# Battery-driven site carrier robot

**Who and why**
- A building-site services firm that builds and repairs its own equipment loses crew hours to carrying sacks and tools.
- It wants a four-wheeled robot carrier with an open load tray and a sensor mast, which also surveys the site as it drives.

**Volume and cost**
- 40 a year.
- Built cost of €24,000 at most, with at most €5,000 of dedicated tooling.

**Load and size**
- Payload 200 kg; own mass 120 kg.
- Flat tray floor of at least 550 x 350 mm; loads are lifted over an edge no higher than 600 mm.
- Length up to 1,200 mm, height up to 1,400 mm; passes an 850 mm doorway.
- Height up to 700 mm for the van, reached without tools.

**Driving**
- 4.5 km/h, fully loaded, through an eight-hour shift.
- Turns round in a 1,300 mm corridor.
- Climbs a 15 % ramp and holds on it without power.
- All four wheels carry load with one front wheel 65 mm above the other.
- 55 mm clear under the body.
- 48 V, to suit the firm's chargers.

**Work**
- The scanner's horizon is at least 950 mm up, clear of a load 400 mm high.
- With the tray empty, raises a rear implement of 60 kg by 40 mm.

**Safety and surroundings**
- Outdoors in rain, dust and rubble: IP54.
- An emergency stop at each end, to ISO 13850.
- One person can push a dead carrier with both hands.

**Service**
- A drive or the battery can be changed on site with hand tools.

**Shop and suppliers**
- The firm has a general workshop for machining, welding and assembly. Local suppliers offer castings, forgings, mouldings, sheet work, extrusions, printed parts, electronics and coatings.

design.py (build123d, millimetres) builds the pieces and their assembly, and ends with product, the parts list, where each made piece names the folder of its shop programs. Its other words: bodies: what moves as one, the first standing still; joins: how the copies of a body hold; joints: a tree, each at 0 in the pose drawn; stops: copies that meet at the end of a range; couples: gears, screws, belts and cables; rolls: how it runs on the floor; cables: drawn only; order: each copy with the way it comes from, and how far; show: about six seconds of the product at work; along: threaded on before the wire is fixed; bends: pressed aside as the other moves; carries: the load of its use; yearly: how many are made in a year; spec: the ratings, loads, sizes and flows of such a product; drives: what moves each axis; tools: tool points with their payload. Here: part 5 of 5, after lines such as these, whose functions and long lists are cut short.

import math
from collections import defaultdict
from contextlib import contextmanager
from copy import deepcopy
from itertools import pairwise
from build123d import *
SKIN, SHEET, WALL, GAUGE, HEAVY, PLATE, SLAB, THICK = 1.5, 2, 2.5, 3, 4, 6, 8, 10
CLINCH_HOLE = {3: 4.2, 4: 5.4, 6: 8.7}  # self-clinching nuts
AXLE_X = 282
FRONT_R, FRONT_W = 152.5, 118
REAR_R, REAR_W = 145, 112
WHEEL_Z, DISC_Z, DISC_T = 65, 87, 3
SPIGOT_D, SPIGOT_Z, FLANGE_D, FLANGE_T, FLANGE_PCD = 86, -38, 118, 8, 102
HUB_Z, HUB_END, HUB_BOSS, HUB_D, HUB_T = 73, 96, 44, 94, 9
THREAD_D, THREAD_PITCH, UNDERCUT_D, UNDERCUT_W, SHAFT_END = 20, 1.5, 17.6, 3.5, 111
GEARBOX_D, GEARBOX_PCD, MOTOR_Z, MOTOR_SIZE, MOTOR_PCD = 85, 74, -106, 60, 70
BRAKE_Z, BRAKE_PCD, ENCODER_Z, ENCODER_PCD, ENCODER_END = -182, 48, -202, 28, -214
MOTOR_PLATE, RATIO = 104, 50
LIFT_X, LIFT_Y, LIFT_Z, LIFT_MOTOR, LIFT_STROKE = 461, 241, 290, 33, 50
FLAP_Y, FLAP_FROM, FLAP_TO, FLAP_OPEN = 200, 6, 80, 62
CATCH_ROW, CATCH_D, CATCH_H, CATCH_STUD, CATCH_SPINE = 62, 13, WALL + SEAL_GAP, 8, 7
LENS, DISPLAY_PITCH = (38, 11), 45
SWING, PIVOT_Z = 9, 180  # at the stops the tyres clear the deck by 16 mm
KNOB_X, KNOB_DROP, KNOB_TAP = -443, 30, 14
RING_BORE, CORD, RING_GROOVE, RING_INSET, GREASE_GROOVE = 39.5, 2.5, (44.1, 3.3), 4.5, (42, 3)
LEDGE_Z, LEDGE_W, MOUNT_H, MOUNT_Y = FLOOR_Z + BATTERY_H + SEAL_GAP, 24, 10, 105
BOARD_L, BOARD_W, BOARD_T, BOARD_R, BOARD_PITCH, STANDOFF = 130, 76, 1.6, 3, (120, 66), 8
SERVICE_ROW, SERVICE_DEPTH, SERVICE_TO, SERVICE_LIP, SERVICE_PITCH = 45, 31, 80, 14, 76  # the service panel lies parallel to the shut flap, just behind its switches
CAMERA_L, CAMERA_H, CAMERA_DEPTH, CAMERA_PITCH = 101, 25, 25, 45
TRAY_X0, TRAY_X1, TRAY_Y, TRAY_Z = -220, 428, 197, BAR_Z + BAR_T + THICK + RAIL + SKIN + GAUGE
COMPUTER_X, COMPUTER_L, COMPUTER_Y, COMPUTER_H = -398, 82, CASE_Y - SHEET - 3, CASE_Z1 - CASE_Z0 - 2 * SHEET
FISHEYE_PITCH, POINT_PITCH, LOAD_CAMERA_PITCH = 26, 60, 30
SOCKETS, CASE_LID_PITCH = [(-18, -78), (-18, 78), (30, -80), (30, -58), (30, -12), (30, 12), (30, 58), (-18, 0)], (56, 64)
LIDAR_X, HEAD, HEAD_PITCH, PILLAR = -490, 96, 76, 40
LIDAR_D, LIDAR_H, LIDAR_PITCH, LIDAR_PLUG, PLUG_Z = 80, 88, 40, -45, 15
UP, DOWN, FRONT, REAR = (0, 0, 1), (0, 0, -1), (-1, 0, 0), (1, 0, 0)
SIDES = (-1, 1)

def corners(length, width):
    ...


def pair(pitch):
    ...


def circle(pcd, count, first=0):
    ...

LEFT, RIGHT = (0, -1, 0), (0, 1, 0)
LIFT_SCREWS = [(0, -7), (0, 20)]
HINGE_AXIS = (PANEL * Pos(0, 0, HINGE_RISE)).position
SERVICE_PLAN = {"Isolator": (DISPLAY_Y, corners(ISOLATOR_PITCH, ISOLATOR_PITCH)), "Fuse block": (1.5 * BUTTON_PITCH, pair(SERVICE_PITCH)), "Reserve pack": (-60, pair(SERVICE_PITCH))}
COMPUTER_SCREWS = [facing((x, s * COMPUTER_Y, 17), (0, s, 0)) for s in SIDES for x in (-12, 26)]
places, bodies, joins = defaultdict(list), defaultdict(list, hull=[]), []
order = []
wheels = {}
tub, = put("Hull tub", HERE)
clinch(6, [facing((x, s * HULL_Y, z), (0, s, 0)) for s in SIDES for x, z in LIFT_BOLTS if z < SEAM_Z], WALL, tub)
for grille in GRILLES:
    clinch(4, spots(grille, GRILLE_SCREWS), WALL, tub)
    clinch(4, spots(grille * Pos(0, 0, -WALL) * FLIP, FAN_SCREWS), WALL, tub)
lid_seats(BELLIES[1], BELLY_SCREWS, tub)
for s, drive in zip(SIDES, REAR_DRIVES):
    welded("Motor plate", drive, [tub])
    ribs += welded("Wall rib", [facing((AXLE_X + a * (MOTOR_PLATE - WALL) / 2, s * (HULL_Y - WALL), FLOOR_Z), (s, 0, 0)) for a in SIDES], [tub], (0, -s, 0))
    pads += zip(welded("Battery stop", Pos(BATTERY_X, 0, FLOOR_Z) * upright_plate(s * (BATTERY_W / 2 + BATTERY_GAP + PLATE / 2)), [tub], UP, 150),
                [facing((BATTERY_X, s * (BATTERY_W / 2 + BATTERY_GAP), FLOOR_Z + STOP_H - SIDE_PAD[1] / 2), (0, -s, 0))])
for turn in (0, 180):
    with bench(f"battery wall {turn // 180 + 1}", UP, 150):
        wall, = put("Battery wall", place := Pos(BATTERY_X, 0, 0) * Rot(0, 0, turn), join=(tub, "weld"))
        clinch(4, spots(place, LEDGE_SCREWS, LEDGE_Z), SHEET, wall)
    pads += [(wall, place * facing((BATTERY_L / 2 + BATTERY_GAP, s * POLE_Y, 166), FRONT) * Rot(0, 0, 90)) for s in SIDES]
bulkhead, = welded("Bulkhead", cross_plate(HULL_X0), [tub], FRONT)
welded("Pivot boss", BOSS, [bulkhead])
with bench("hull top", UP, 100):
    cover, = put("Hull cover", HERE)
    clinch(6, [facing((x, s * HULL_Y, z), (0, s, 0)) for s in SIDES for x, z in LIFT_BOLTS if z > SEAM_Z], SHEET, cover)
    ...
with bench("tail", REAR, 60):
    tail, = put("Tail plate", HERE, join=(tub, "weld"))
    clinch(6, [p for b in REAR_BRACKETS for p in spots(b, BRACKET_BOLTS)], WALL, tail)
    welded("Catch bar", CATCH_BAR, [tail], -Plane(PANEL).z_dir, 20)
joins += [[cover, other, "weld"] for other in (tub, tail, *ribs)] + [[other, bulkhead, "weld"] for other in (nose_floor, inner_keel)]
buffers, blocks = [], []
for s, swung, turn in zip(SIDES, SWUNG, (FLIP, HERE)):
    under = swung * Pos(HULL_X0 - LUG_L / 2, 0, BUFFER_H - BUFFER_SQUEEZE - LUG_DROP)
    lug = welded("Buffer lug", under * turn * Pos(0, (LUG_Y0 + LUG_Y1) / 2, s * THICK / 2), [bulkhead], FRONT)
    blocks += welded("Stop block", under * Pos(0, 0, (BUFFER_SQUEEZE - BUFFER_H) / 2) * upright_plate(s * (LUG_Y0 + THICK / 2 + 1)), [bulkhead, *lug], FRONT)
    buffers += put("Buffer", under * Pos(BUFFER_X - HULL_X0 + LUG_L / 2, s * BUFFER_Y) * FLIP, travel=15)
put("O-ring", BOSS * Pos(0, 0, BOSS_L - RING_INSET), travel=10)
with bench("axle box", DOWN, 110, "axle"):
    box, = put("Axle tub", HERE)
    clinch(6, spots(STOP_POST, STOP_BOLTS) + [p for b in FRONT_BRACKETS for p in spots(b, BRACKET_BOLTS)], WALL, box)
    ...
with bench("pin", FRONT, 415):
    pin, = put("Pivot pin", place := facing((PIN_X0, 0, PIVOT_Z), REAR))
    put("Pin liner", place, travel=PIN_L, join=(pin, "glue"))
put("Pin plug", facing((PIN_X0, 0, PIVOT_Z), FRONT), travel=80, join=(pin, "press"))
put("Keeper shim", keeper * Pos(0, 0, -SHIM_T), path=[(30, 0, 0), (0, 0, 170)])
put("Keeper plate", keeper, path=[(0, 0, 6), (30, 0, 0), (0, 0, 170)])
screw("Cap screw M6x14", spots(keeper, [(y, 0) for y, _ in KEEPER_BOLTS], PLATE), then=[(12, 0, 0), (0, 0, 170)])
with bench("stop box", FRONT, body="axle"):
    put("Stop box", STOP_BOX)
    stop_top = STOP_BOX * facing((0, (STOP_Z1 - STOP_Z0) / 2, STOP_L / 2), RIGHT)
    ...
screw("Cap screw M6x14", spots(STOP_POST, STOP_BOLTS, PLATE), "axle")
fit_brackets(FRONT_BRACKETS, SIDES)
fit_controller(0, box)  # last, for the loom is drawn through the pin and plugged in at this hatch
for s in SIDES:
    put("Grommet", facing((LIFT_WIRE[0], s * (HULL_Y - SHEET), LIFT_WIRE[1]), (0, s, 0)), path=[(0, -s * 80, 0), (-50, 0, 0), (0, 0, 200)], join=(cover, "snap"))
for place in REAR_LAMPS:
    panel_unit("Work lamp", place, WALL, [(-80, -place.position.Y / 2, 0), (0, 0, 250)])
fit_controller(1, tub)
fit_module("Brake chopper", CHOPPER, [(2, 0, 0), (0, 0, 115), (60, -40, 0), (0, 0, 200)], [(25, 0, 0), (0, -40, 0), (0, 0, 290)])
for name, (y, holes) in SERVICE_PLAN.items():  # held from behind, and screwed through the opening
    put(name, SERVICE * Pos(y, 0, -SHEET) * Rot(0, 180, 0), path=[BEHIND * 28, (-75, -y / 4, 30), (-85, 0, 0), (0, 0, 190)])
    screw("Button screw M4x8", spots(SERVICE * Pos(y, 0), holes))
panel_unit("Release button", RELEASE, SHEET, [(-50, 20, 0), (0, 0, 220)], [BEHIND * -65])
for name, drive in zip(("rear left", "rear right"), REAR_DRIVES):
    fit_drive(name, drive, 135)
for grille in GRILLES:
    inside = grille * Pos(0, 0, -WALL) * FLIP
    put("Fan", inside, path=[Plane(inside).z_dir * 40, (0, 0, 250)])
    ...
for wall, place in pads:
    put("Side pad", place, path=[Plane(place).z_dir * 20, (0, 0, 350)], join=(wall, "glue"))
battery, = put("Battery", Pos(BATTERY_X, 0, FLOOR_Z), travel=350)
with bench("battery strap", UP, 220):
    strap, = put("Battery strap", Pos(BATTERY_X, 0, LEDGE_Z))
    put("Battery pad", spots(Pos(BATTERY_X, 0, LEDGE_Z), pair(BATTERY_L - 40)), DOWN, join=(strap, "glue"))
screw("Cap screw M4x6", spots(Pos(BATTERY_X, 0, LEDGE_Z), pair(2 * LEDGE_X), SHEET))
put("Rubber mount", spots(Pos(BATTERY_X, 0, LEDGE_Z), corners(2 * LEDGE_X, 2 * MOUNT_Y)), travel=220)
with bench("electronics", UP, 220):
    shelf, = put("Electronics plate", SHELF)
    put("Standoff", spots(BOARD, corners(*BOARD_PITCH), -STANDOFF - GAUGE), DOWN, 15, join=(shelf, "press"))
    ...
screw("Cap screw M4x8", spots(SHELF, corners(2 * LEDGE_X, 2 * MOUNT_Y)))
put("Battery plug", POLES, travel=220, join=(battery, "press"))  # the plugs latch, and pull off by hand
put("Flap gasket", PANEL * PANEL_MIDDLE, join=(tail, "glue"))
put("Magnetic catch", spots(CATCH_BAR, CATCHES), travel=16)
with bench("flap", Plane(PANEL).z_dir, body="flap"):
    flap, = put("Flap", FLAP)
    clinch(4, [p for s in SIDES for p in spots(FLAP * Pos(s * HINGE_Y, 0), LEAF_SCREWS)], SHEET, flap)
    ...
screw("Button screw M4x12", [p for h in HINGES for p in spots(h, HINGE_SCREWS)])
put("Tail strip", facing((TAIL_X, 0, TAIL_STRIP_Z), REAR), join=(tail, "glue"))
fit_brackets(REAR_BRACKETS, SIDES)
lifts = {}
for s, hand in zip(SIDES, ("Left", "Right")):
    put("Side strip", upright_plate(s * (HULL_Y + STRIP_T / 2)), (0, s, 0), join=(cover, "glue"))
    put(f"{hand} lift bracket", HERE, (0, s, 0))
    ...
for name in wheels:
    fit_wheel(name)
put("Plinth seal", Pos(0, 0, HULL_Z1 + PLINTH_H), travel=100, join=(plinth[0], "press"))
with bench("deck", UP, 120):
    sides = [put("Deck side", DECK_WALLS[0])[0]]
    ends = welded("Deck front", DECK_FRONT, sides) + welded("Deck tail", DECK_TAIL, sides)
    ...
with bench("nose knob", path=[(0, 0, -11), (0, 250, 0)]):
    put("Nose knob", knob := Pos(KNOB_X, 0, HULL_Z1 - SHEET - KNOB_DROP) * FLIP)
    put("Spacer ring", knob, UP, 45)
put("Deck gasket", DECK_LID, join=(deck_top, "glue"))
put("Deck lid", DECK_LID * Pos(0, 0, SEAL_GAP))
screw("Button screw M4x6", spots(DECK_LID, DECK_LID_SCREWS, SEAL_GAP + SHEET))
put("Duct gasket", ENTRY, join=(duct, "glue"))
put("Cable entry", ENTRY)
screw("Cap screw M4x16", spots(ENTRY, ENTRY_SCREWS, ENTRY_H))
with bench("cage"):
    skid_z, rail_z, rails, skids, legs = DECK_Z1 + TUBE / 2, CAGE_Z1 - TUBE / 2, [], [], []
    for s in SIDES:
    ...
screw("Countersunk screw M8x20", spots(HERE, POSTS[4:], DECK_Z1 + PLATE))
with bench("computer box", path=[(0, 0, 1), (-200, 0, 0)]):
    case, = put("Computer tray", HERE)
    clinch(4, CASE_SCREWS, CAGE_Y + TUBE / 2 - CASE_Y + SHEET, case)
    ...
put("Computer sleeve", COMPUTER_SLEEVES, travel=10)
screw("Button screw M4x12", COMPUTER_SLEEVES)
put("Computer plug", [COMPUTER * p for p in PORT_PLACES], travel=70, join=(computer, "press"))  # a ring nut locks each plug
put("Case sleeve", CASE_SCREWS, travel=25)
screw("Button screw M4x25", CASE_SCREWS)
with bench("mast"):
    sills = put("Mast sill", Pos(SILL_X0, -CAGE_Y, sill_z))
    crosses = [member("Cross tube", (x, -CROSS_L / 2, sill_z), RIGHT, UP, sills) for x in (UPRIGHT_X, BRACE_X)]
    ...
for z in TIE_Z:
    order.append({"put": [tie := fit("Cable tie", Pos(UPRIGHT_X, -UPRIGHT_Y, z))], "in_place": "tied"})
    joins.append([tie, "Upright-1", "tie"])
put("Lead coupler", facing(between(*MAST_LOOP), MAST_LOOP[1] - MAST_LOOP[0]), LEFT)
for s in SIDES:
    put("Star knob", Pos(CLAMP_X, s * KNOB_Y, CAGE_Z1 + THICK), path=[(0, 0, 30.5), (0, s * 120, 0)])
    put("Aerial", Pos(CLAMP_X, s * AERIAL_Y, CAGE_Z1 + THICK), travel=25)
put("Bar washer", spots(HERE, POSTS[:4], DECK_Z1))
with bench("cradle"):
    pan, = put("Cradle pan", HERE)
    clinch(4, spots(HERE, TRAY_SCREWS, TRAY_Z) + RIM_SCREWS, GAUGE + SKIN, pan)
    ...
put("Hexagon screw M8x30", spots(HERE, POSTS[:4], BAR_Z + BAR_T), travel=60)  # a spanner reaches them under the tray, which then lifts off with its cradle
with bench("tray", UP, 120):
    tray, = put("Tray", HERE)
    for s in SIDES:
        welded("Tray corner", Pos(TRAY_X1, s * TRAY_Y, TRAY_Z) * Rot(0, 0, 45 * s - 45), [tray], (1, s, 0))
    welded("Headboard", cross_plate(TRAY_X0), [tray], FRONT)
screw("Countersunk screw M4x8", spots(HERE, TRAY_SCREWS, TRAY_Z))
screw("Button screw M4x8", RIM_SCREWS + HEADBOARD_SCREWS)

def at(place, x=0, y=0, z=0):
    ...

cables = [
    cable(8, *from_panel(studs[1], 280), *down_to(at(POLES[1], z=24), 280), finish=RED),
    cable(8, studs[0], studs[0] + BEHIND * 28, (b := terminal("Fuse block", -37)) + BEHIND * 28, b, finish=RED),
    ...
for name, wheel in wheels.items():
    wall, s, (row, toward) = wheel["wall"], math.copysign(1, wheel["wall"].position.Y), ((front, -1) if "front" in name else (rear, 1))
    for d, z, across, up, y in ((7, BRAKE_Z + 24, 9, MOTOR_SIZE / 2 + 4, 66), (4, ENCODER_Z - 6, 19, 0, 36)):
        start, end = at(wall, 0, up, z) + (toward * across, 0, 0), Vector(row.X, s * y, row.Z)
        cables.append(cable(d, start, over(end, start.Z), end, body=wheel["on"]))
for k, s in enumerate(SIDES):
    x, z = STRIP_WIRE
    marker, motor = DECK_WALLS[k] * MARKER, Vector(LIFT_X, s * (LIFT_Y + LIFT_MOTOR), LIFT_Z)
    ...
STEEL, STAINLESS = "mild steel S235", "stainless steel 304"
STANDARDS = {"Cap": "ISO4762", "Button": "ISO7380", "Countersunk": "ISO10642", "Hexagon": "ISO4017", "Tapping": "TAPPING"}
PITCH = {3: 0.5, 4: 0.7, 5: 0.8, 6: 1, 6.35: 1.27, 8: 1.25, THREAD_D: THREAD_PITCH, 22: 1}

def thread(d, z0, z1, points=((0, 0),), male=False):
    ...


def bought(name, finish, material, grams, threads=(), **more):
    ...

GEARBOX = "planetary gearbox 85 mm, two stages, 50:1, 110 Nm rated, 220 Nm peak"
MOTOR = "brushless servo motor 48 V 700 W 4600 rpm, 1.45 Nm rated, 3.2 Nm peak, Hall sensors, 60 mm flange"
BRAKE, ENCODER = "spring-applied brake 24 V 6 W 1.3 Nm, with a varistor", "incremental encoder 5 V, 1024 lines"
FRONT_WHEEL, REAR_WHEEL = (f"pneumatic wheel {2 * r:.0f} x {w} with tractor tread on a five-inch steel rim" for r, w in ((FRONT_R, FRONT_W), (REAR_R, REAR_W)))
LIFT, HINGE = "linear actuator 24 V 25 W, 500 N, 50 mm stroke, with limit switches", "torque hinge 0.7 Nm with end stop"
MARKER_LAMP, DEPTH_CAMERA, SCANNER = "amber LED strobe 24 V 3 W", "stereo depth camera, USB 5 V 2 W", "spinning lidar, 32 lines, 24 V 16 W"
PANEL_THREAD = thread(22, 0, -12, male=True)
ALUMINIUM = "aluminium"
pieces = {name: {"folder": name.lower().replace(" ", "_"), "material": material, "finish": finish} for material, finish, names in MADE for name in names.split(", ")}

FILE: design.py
pieces["Stub shaft"]["threads"] = [{"male": True, "d": THREAD_D, "pitch": THREAD_PITCH, "from": [0, 0, SHAFT_END], "to": [0, 0, HUB_END - 1 + UNDERCUT_W]}]
pieces |= {name: {"bought": f"{STANDARDS[name.split()[0]]} {name.split()[2]}", "finish": "#55585e steel", "material": STAINLESS} for name in places if name.split()[0] in STANDARDS and "screw" in name}
pieces |= {
    "Bearing outer ring": {"bought": "BEARING 6205"}, "Bearing inner ring": {"bought": "BEARING 6205"},
    "Washer M20": {"bought": "ISO7089 M20"}, "Standoff": {"bought": f"STANDOFF M3x{STANDOFF + GAUGE}"},
    **{f"Clinch nut M{size}": {"bought": f"CLINCH M{size}"} for size in CLINCH_HOLE},
    "Hub nut": bought("all-metal self-locking thin nut M20 x 1.5", "zinc steel", "steel", 35, thread(THREAD_D, 0, 10)),
    "Bar washer": bought("large washer ISO 7093, 8.4 x 24 x 2", "stainless steel", STAINLESS, 6),
    "Spacer ring": bought(f"spacer sleeve 6.2 x 8 x {KNOB_DROP}", "stainless steel", STAINLESS, 5),
    "Clamp screw M6x20": {"bought": "ISO4762 M6x20", "finish": "blackened steel", "material": "alloy steel 42CrMo4"},  # class 12.9
    "O-ring": {"bought": f"ORING {RING_BORE}x{CORD}", "finish": "black rubber", "material": "rubber NBR"},
    "Grease nipple": bought("grease nipple DIN 71412 B M6, 45 degrees", "stainless steel", STAINLESS, 6, thread(6, 0, -5.5, male=True)),
    "Bore circlip": bought("circlip DIN 472 52 x 2", "blackened steel", "spring steel", 8, flexible=True),
    "Shaft circlip": bought("circlip DIN 471 25 x 1.2", "blackened steel", "spring steel", 2, flexible=True),
    "Key 6x6x22": bought("parallel key DIN 6885 A 6 x 6 x 22, cold drawn", "steel", "steel C45", 6),
    "Key 8x7x20": bought("parallel key DIN 6885 A 8 x 7 x 20", "steel", "steel C45", 8),
    "Shaft seal": bought("double-lip shaft seal DIN 3760 AS 30 x 47 x 7", "black rubber", "rubber NBR", 10),
    "Gearbox case": bought(GEARBOX, ALUMINIUM, ALUMINIUM, 1350, thread(6, SPIGOT_Z, SPIGOT_Z - 11, circle(GEARBOX_PCD, 4)) + thread(5, MOTOR_Z, MOTOR_Z + 11, circle(MOTOR_PCD, 4, 45))),
    "Gearbox output": bought(GEARBOX, "steel", "steel", 730), "Gearbox input": bought(GEARBOX, "steel", "steel", 120),
    "Motor stator": bought(MOTOR, "black paint", ALUMINIUM, 920, thread(3, BRAKE_Z, BRAKE_Z + 8, circle(BRAKE_PCD, 3, 270))), "Motor rotor": bought(MOTOR, "steel", "steel", 370),
    "Brake": bought(BRAKE, "zinc steel", "steel", 250, thread(3, ENCODER_Z, ENCODER_Z + 6, pair(ENCODER_PCD))), "Brake disc": bought(BRAKE, "blackened steel", "steel", 30),
    "Encoder": bought(ENCODER, "black plastic", "PC", 20), "Encoder disc": bought(ENCODER, ALUMINIUM, ALUMINIUM, 4),
    "Front rim": bought(FRONT_WHEEL, "#17181b paint", "steel", 1100), "Front tyre": bought(FRONT_WHEEL, "black rubber", "rubber NR", 2000),
    "Rear rim": bought(REAR_WHEEL, "#17181b paint", "steel", 1100), "Rear tyre": bought(REAR_WHEEL, "black rubber", "rubber NR", 1800),
    "Lift": bought(LIFT, ALUMINIUM, ALUMINIUM, 600, thread(4, 0, -9, LIFT_SCREWS)), "Lift rod": bought(LIFT, "stainless steel", STAINLESS, 120),
    "Hinge base": bought(HINGE, "black paint", "zinc", 80), "Hinge leaf": bought(HINGE, "#6a6e75 paint", "zinc", 45), "Hinge screw": bought(HINGE, "stainless steel", STAINLESS, 2),
    "Buffer": bought("rubber buffer 30 x 20, 60 Shore A, M8 x 10 stud", "black rubber", "rubber NR", 30, thread(8, 0, -THICK, male=True)),
    "Rubber mount": bought("rubber mount 15 x 10, M4 stud and M4 thread", "black rubber", "rubber NR", 6, thread(4, 0, -6, male=True) + thread(4, MOUNT_H, MOUNT_H - 6)),
    "Star knob": bought("star knob DIN 6336 with M6 x 20 stud", "black plastic", "PA6-GF30", 24, thread(6, 0, -20, male=True)),
    "Nose knob": bought("star knob DIN 6336 with M6 x 40 stud", "black plastic", "PA6-GF30", 28, thread(6, 0, -KNOB_DROP - 10, male=True)),
    "Magnetic catch": bought("neodymium pot magnet 13 x 4.5 with M5 x 8 stud, 60 N", "zinc steel", "steel", 5, thread(5, 0, -CATCH_STUD, male=True)),
    "Plinth seal": bought("push-on edge seal with a sponge bulb, for 2 mm sheet, 2.4 m", "black rubber", "rubber EPDM", 150),
    "Cable entry": bought("split cable entry for seven leads, IP65", "black plastic", "PA6", 60),
    "Drain plug": bought("snap-in drain and breather plug for a 12 mm hole, IP66", "black plastic", "PA6", 2),
    "Blanking plug": bought("snap-in blanking plug for a 9.5 mm hole", "black plastic", "LDPE", 1),
    "Pin plug": bought("rubber plug for a 28 mm bore", "black rubber", "rubber EPDM", 9),
    "Earth lug": bought("insulated ring terminal M6", "#d8c43a plastic", "copper", 2),
    "Lashing eye": bought("eye bolt DIN 580 M8, shank cut to 9", "stainless steel", STAINLESS, 55, thread(8, 0, -9, male=True)),
    "Cable tie": bought("cable tie 4 x 140", "black plastic", "PA6", 1, flexible=True),
    "Grommet": bought("snap-in cable grommet for a 9 mm hole", "black rubber", "rubber EPDM", 1),
    "Cable bush": bought("push-in cable bush for a 9 mm hole", "black rubber", "rubber EPDM", 1),
    "Crush sleeve": bought("spacer sleeve 6 x 4.3 x 20", "zinc steel", "steel", 3),
    "Case sleeve": bought("spacer sleeve 6 x 4.3, cut to 21.5", "zinc steel", "steel", 3), "Computer sleeve": bought("spacer sleeve 6 x 4.3 x 5", "zinc steel", "steel", 0.5),

    "Tube plug 20": bought("ribbed tube plug 20 x 20", "black plastic", "LDPE", 2), "Tube plug 30": bought("ribbed tube plug 30 x 30", "black plastic", "LDPE", 4),
    "Pillar": bought("hexagon spacer M4 x 40, male and female", "stainless steel", STAINLESS, 12, thread(4, 0, -7, male=True) + thread(4, PILLAR, PILLAR - 11)),
    "Camera screw": bought("camera screw 1/4-20 x 10", "stainless steel", STAINLESS, 5, thread(6.35, 0, -10, male=True)),
    "Panel nut": bought("panel nut M22 x 1", "black plastic", "PA6", 1, thread(22, 0, 4)),
    "Stop button": bought("emergency stop switch 22 mm, two normally closed contacts, 24 V 3 A, IP65", "#c4162a plastic", "PA6", 45, PANEL_THREAD),
    "Stop label": bought("emergency stop legend plate", "#e3cf2a plastic", "PVC", 3),
    "Grey button": bought("push button 22 mm, 24 V, IP65", "#5c6068 plastic", "PA6", 22, PANEL_THREAD),
    "Blue button": bought("selector switch 22 mm, 24 V, IP65", "#2a62c8 plastic", "PA6", 22, PANEL_THREAD),
    "Release button": bought("selector switch 22 mm, stay-put, long lever, two changeover contacts and one normally closed, 24 V 3 A, IP65", "#e3cf2a plastic", "PA6", 35, PANEL_THREAD),
    "Charge inlet": bought("charge socket 58 V 10 A with cap, 22 mm, IP67", "#2a2d33 plastic", "PA6", 25, PANEL_THREAD),
    "Front lamp": bought("LED work lamp 24 V 3 W, wide beam, 22 mm stem, IP67", "#ffe2b0 plastic", "PC", 55, PANEL_THREAD),
    "Work lamp": bought("LED work lamp 24 V 3 W, 22 mm stem, IP67", "#ffe2b0 plastic", "PC", 35, PANEL_THREAD),
    "Display": bought("LED charge indicator for a 48 V pack, 0.2 W, IP65", "#3fe0a8 plastic", "PC", 10, thread(3, -SHEET, -SHEET - 7, pair(DISPLAY_PITCH))),
    "Side strip": bought("blue LED strip in a silicone sleeve 24 V 4 W", "#5f8dff plastic", "silicone", 35),
    "Tail strip": bought("blue LED strip in a silicone sleeve 24 V 3 W", "#5f8dff plastic", "silicone", 28),
    "Marker base": bought(MARKER_LAMP, "black plastic", "PC", 40), "Marker lens": bought(MARKER_LAMP, "#f0b860 plastic", "PC", 12),
    "Fan": bought("fan 60 x 60 x 15, 24 V 2 W", "black plastic", "PBT-GF30", 40),
    "Battery": bought("lithium-ion battery 48 V 60 Ah, 120 A, with handles, protection board, thermistor and CAN", "#2b4a7a plastic", "ABS", 15500),
    "Battery plug": bought("keyed battery terminal plug 120 A", "red plastic", "PC", 50),
    "Isolator": bought("battery isolator 60 V 125 A, with a handle for a padlock", "#c4162a plastic", "PA6", 140, thread(4, 0, 8, SERVICE_PLAN["Isolator"][1])),
    "Fuse block": bought("fuse block 58 V with breakers of 100, 15, 10 and 1 A and a charging diode", "#c8b020 plastic", "PA6", 240, thread(4, 0, 8, pair(SERVICE_PITCH))),
    "Drive fuses": bought("fuse holder 58 V, 2 x 50 A and 25 A, with a minus bar", "#c8b020 plastic", "PA6", 130),
    "Precharge unit": bought("precharge unit 48 V, 22 ohms, with a coil delay of 0.5 s", ALUMINIUM, ALUMINIUM, 60),
    "Brake chopper": bought("brake chopper with its resistor, 57 V, 20 A", ALUMINIUM, ALUMINIUM, 380),
    "Reserve pack": bought("nickel metal hydride reserve pack 24 V 0.8 Ah with charger and fuse", "#2b4a7a plastic", "ABS", 280, thread(4, 0, 8, pair(SERVICE_PITCH))),
    "Contactor": bought("DC contactor 48 V 100 A with mirror contact, coil 24 V 2 W", "black plastic", "PA6", 300),
    "Converter": bought("DC converter 48 V to 24 V 12 A", ALUMINIUM, ALUMINIUM, 330),
    "Safety relay": bought("two-channel safety relay 24 V 2 W with manual reset, three 6 A safety contacts and a signal contact", "#e3cf2a plastic", "PA6", 200),
    "Network switch": bought("five-port network switch 24 V 3 W", "#3a5a78 paint", ALUMINIUM, 180),
    "Motor controller": bought("dual brushless motor controller 48 V, 2 x 40 A peak, CAN and encoder inputs", "#30507c paint", ALUMINIUM, 520),
    "Computer": bought("fanless navigation computer 24 V 35 W, IP67", "#33363b paint", ALUMINIUM, 1500,
                       thread(4, COMPUTER_H, COMPUTER_H - 8, corners(*CASE_LID_PITCH))
                       + [{"male": False, "d": 4, "pitch": PITCH[4], "from": at(p), "to": at(p, z=-9)} for p in COMPUTER_SCREWS]),
    "Depth camera": bought(DEPTH_CAMERA, ALUMINIUM, ALUMINIUM, 70, thread(3, 0, 6, pair(CAMERA_PITCH))), "Camera glass": bought(DEPTH_CAMERA, "#101214 plastic", "glass", 8),
    "Fisheye camera": bought("fisheye camera 5 megapixel, 170 degrees, USB 5 V 1 W", "black plastic", ALUMINIUM, 35),
    "Rear camera": bought("load camera, USB 5 V 1 W", "#7d8490 paint", ALUMINIUM, 25, thread(4, 0, 8, pair(LOAD_CAMERA_PITCH))),
    "Access point": bought("access point 2.4 GHz, 24 V 4 W", "#25272b plastic", "ASA", 110, thread(4, 0, 8, pair(POINT_PITCH))),
    "Aerial": bought("rod aerial 2.4 and 5 GHz with M6 stud", "black plastic", "TPE", 20, thread(6, 0, -8, male=True)),
    "Sounder": bought("sounder 5 V 3 W with M5 stud", "#2a2c30 plastic", "ABS", 80, thread(5, 0, -5.5, male=True)),
    "Inertial unit": bought("inertial unit, USB 5 V 1 W", "black paint", ALUMINIUM, 160),
    "Lidar": bought(SCANNER, ALUMINIUM, ALUMINIUM, 430, thread(3, 0, 6, corners(LIDAR_PITCH, LIDAR_PITCH))), "Lidar window": bought(SCANNER, "#0b0c18 plastic", "PC", 30),
    "Lidar plug": bought("keyed round plug for the lidar", "#2a2a2c plastic", "PA6", 20),
    "Computer plug": bought("keyed angled plug M12, IP67", "#2a2a2c plastic", "PA6", 14), "USB plug": bought("USB-C plug", "black plastic", "TPE", 4),
    "Lead coupler": bought("round coupler in a lead, IP67", "#2a2a2c plastic", "PA6", 8),
    "Panoramic camera": bought("panoramic camera with its own cell and radio", "#2c2e33 plastic", "PC", 120, thread(6.35, 0, 7)),
}

joints = [
    # The ground swings the axle: at each end of its range one tyre stands in a rut. Its bushes are greased at their nipples
    {"name": "swing", "type": "hinge", "on": "hull", "moves": "axle", "at": [-AXLE_X, 0, PIVOT_Z], "axis": FRONT, "range": [-SWING, SWING], "holds_by": "load"},
    {"name": "flap", "type": "hinge", "on": "hull", "moves": "flap", "at": HINGE_AXIS, "axis": LEFT, "range": [0, FLAP_OPEN], "holds_by": ["Hinge base-1", "Hinge leaf-1"]},
]
drives, couples = [], []
for name, wheel in wheels.items():
    centre, radius = at(wheel["wall"], z=WHEEL_Z), FRONT_R if "front" in name else REAR_R
    joints += [{"name": f"{name} {part}", "type": "hinge", "on": wheel["on"], "moves": f"{name} {part}", "at": centre, "axis": LEFT} for part in ("wheel", "rotor")]
    couples.append({"follows": f"{name} rotor", "drive": f"{name} wheel", "ratio": RATIO, "between": wheel["gearbox"][:0:-1], "unit": True})
    drives.append({"joint": f"{name} wheel", "by": wheel["motor"], "rated": 68, "peak": 140, "speed": round(math.degrees(5e6 / 3600 / radius)), "brake": True})
for name, unit in lifts.items():
    joints.append({"name": name, "type": "slide", "on": "hull", "moves": name.replace("lift", "rod"), "at": places["Lift"][len(drives) - 4].position, "axis": DOWN, "range": [0, LIFT_STROKE]})
    drives.append({"joint": name, "by": unit, "rated": 500, "peak": 750, "speed": 10, "brake": True})

product = {
    "name": "Site carrier",
    "yearly": 40,
    "pieces": pieces,
    "bodies": bodies,
    "joins": joins,
    "joints": joints,
    "couples": couples,
    "drives": drives,
    "stops": [{"joint": "swing", "at": -s * SWING, "between": [lug, stop]} for s, lug, stop in zip(SIDES, lugs, blocks)]
             + [{"joint": "flap", "at": FLAP_OPEN, "between": ["Hinge leaf-1", "Hinge base-1"]}, {"joint": "flap", "at": 0, "between": [flap, "Flap gasket-1"]}],
    "bends": [["Flap gasket-1", flap], *zip(buffers, lugs)],
    "rolls": {"along": FRONT, "wheels": [[f"{name} wheel", wheel["tyre"]] for name, wheel in wheels.items()]},
    "tools": [{"on": tray, "at": [(TRAY_X0 + TRAY_X1) / 2, 0, TRAY_Z], "payload_kg": 200}],
    "carries": [{"on": [tray], "newtons": 1960}],
    "cables": cables,
    "order": order,
    "show": [
        {"light": True, "seconds": 0.3},
        {"move": {"roll": 700}, "seconds": 1.8},
        {"move": {"swing": SWING}, "seconds": 0.5},
        {"move": {"swing": -SWING}, "seconds": 0.8},
        {"move": {"swing": 0, "left lift": LIFT_STROKE, "right lift": LIFT_STROKE, "flap": FLAP_OPEN}, "seconds": 0.9},
        {"move": {"left lift": 0, "right lift": 0, "flap": 0}, "seconds": 0.6},
        {"move": {"roll": 0}, "seconds": 1.6},
    ],
    "spec": {"size": [1080, 730, 1265], "grams": 135000, "volts": 48, "ip": 54, "run_hours": 8},
}
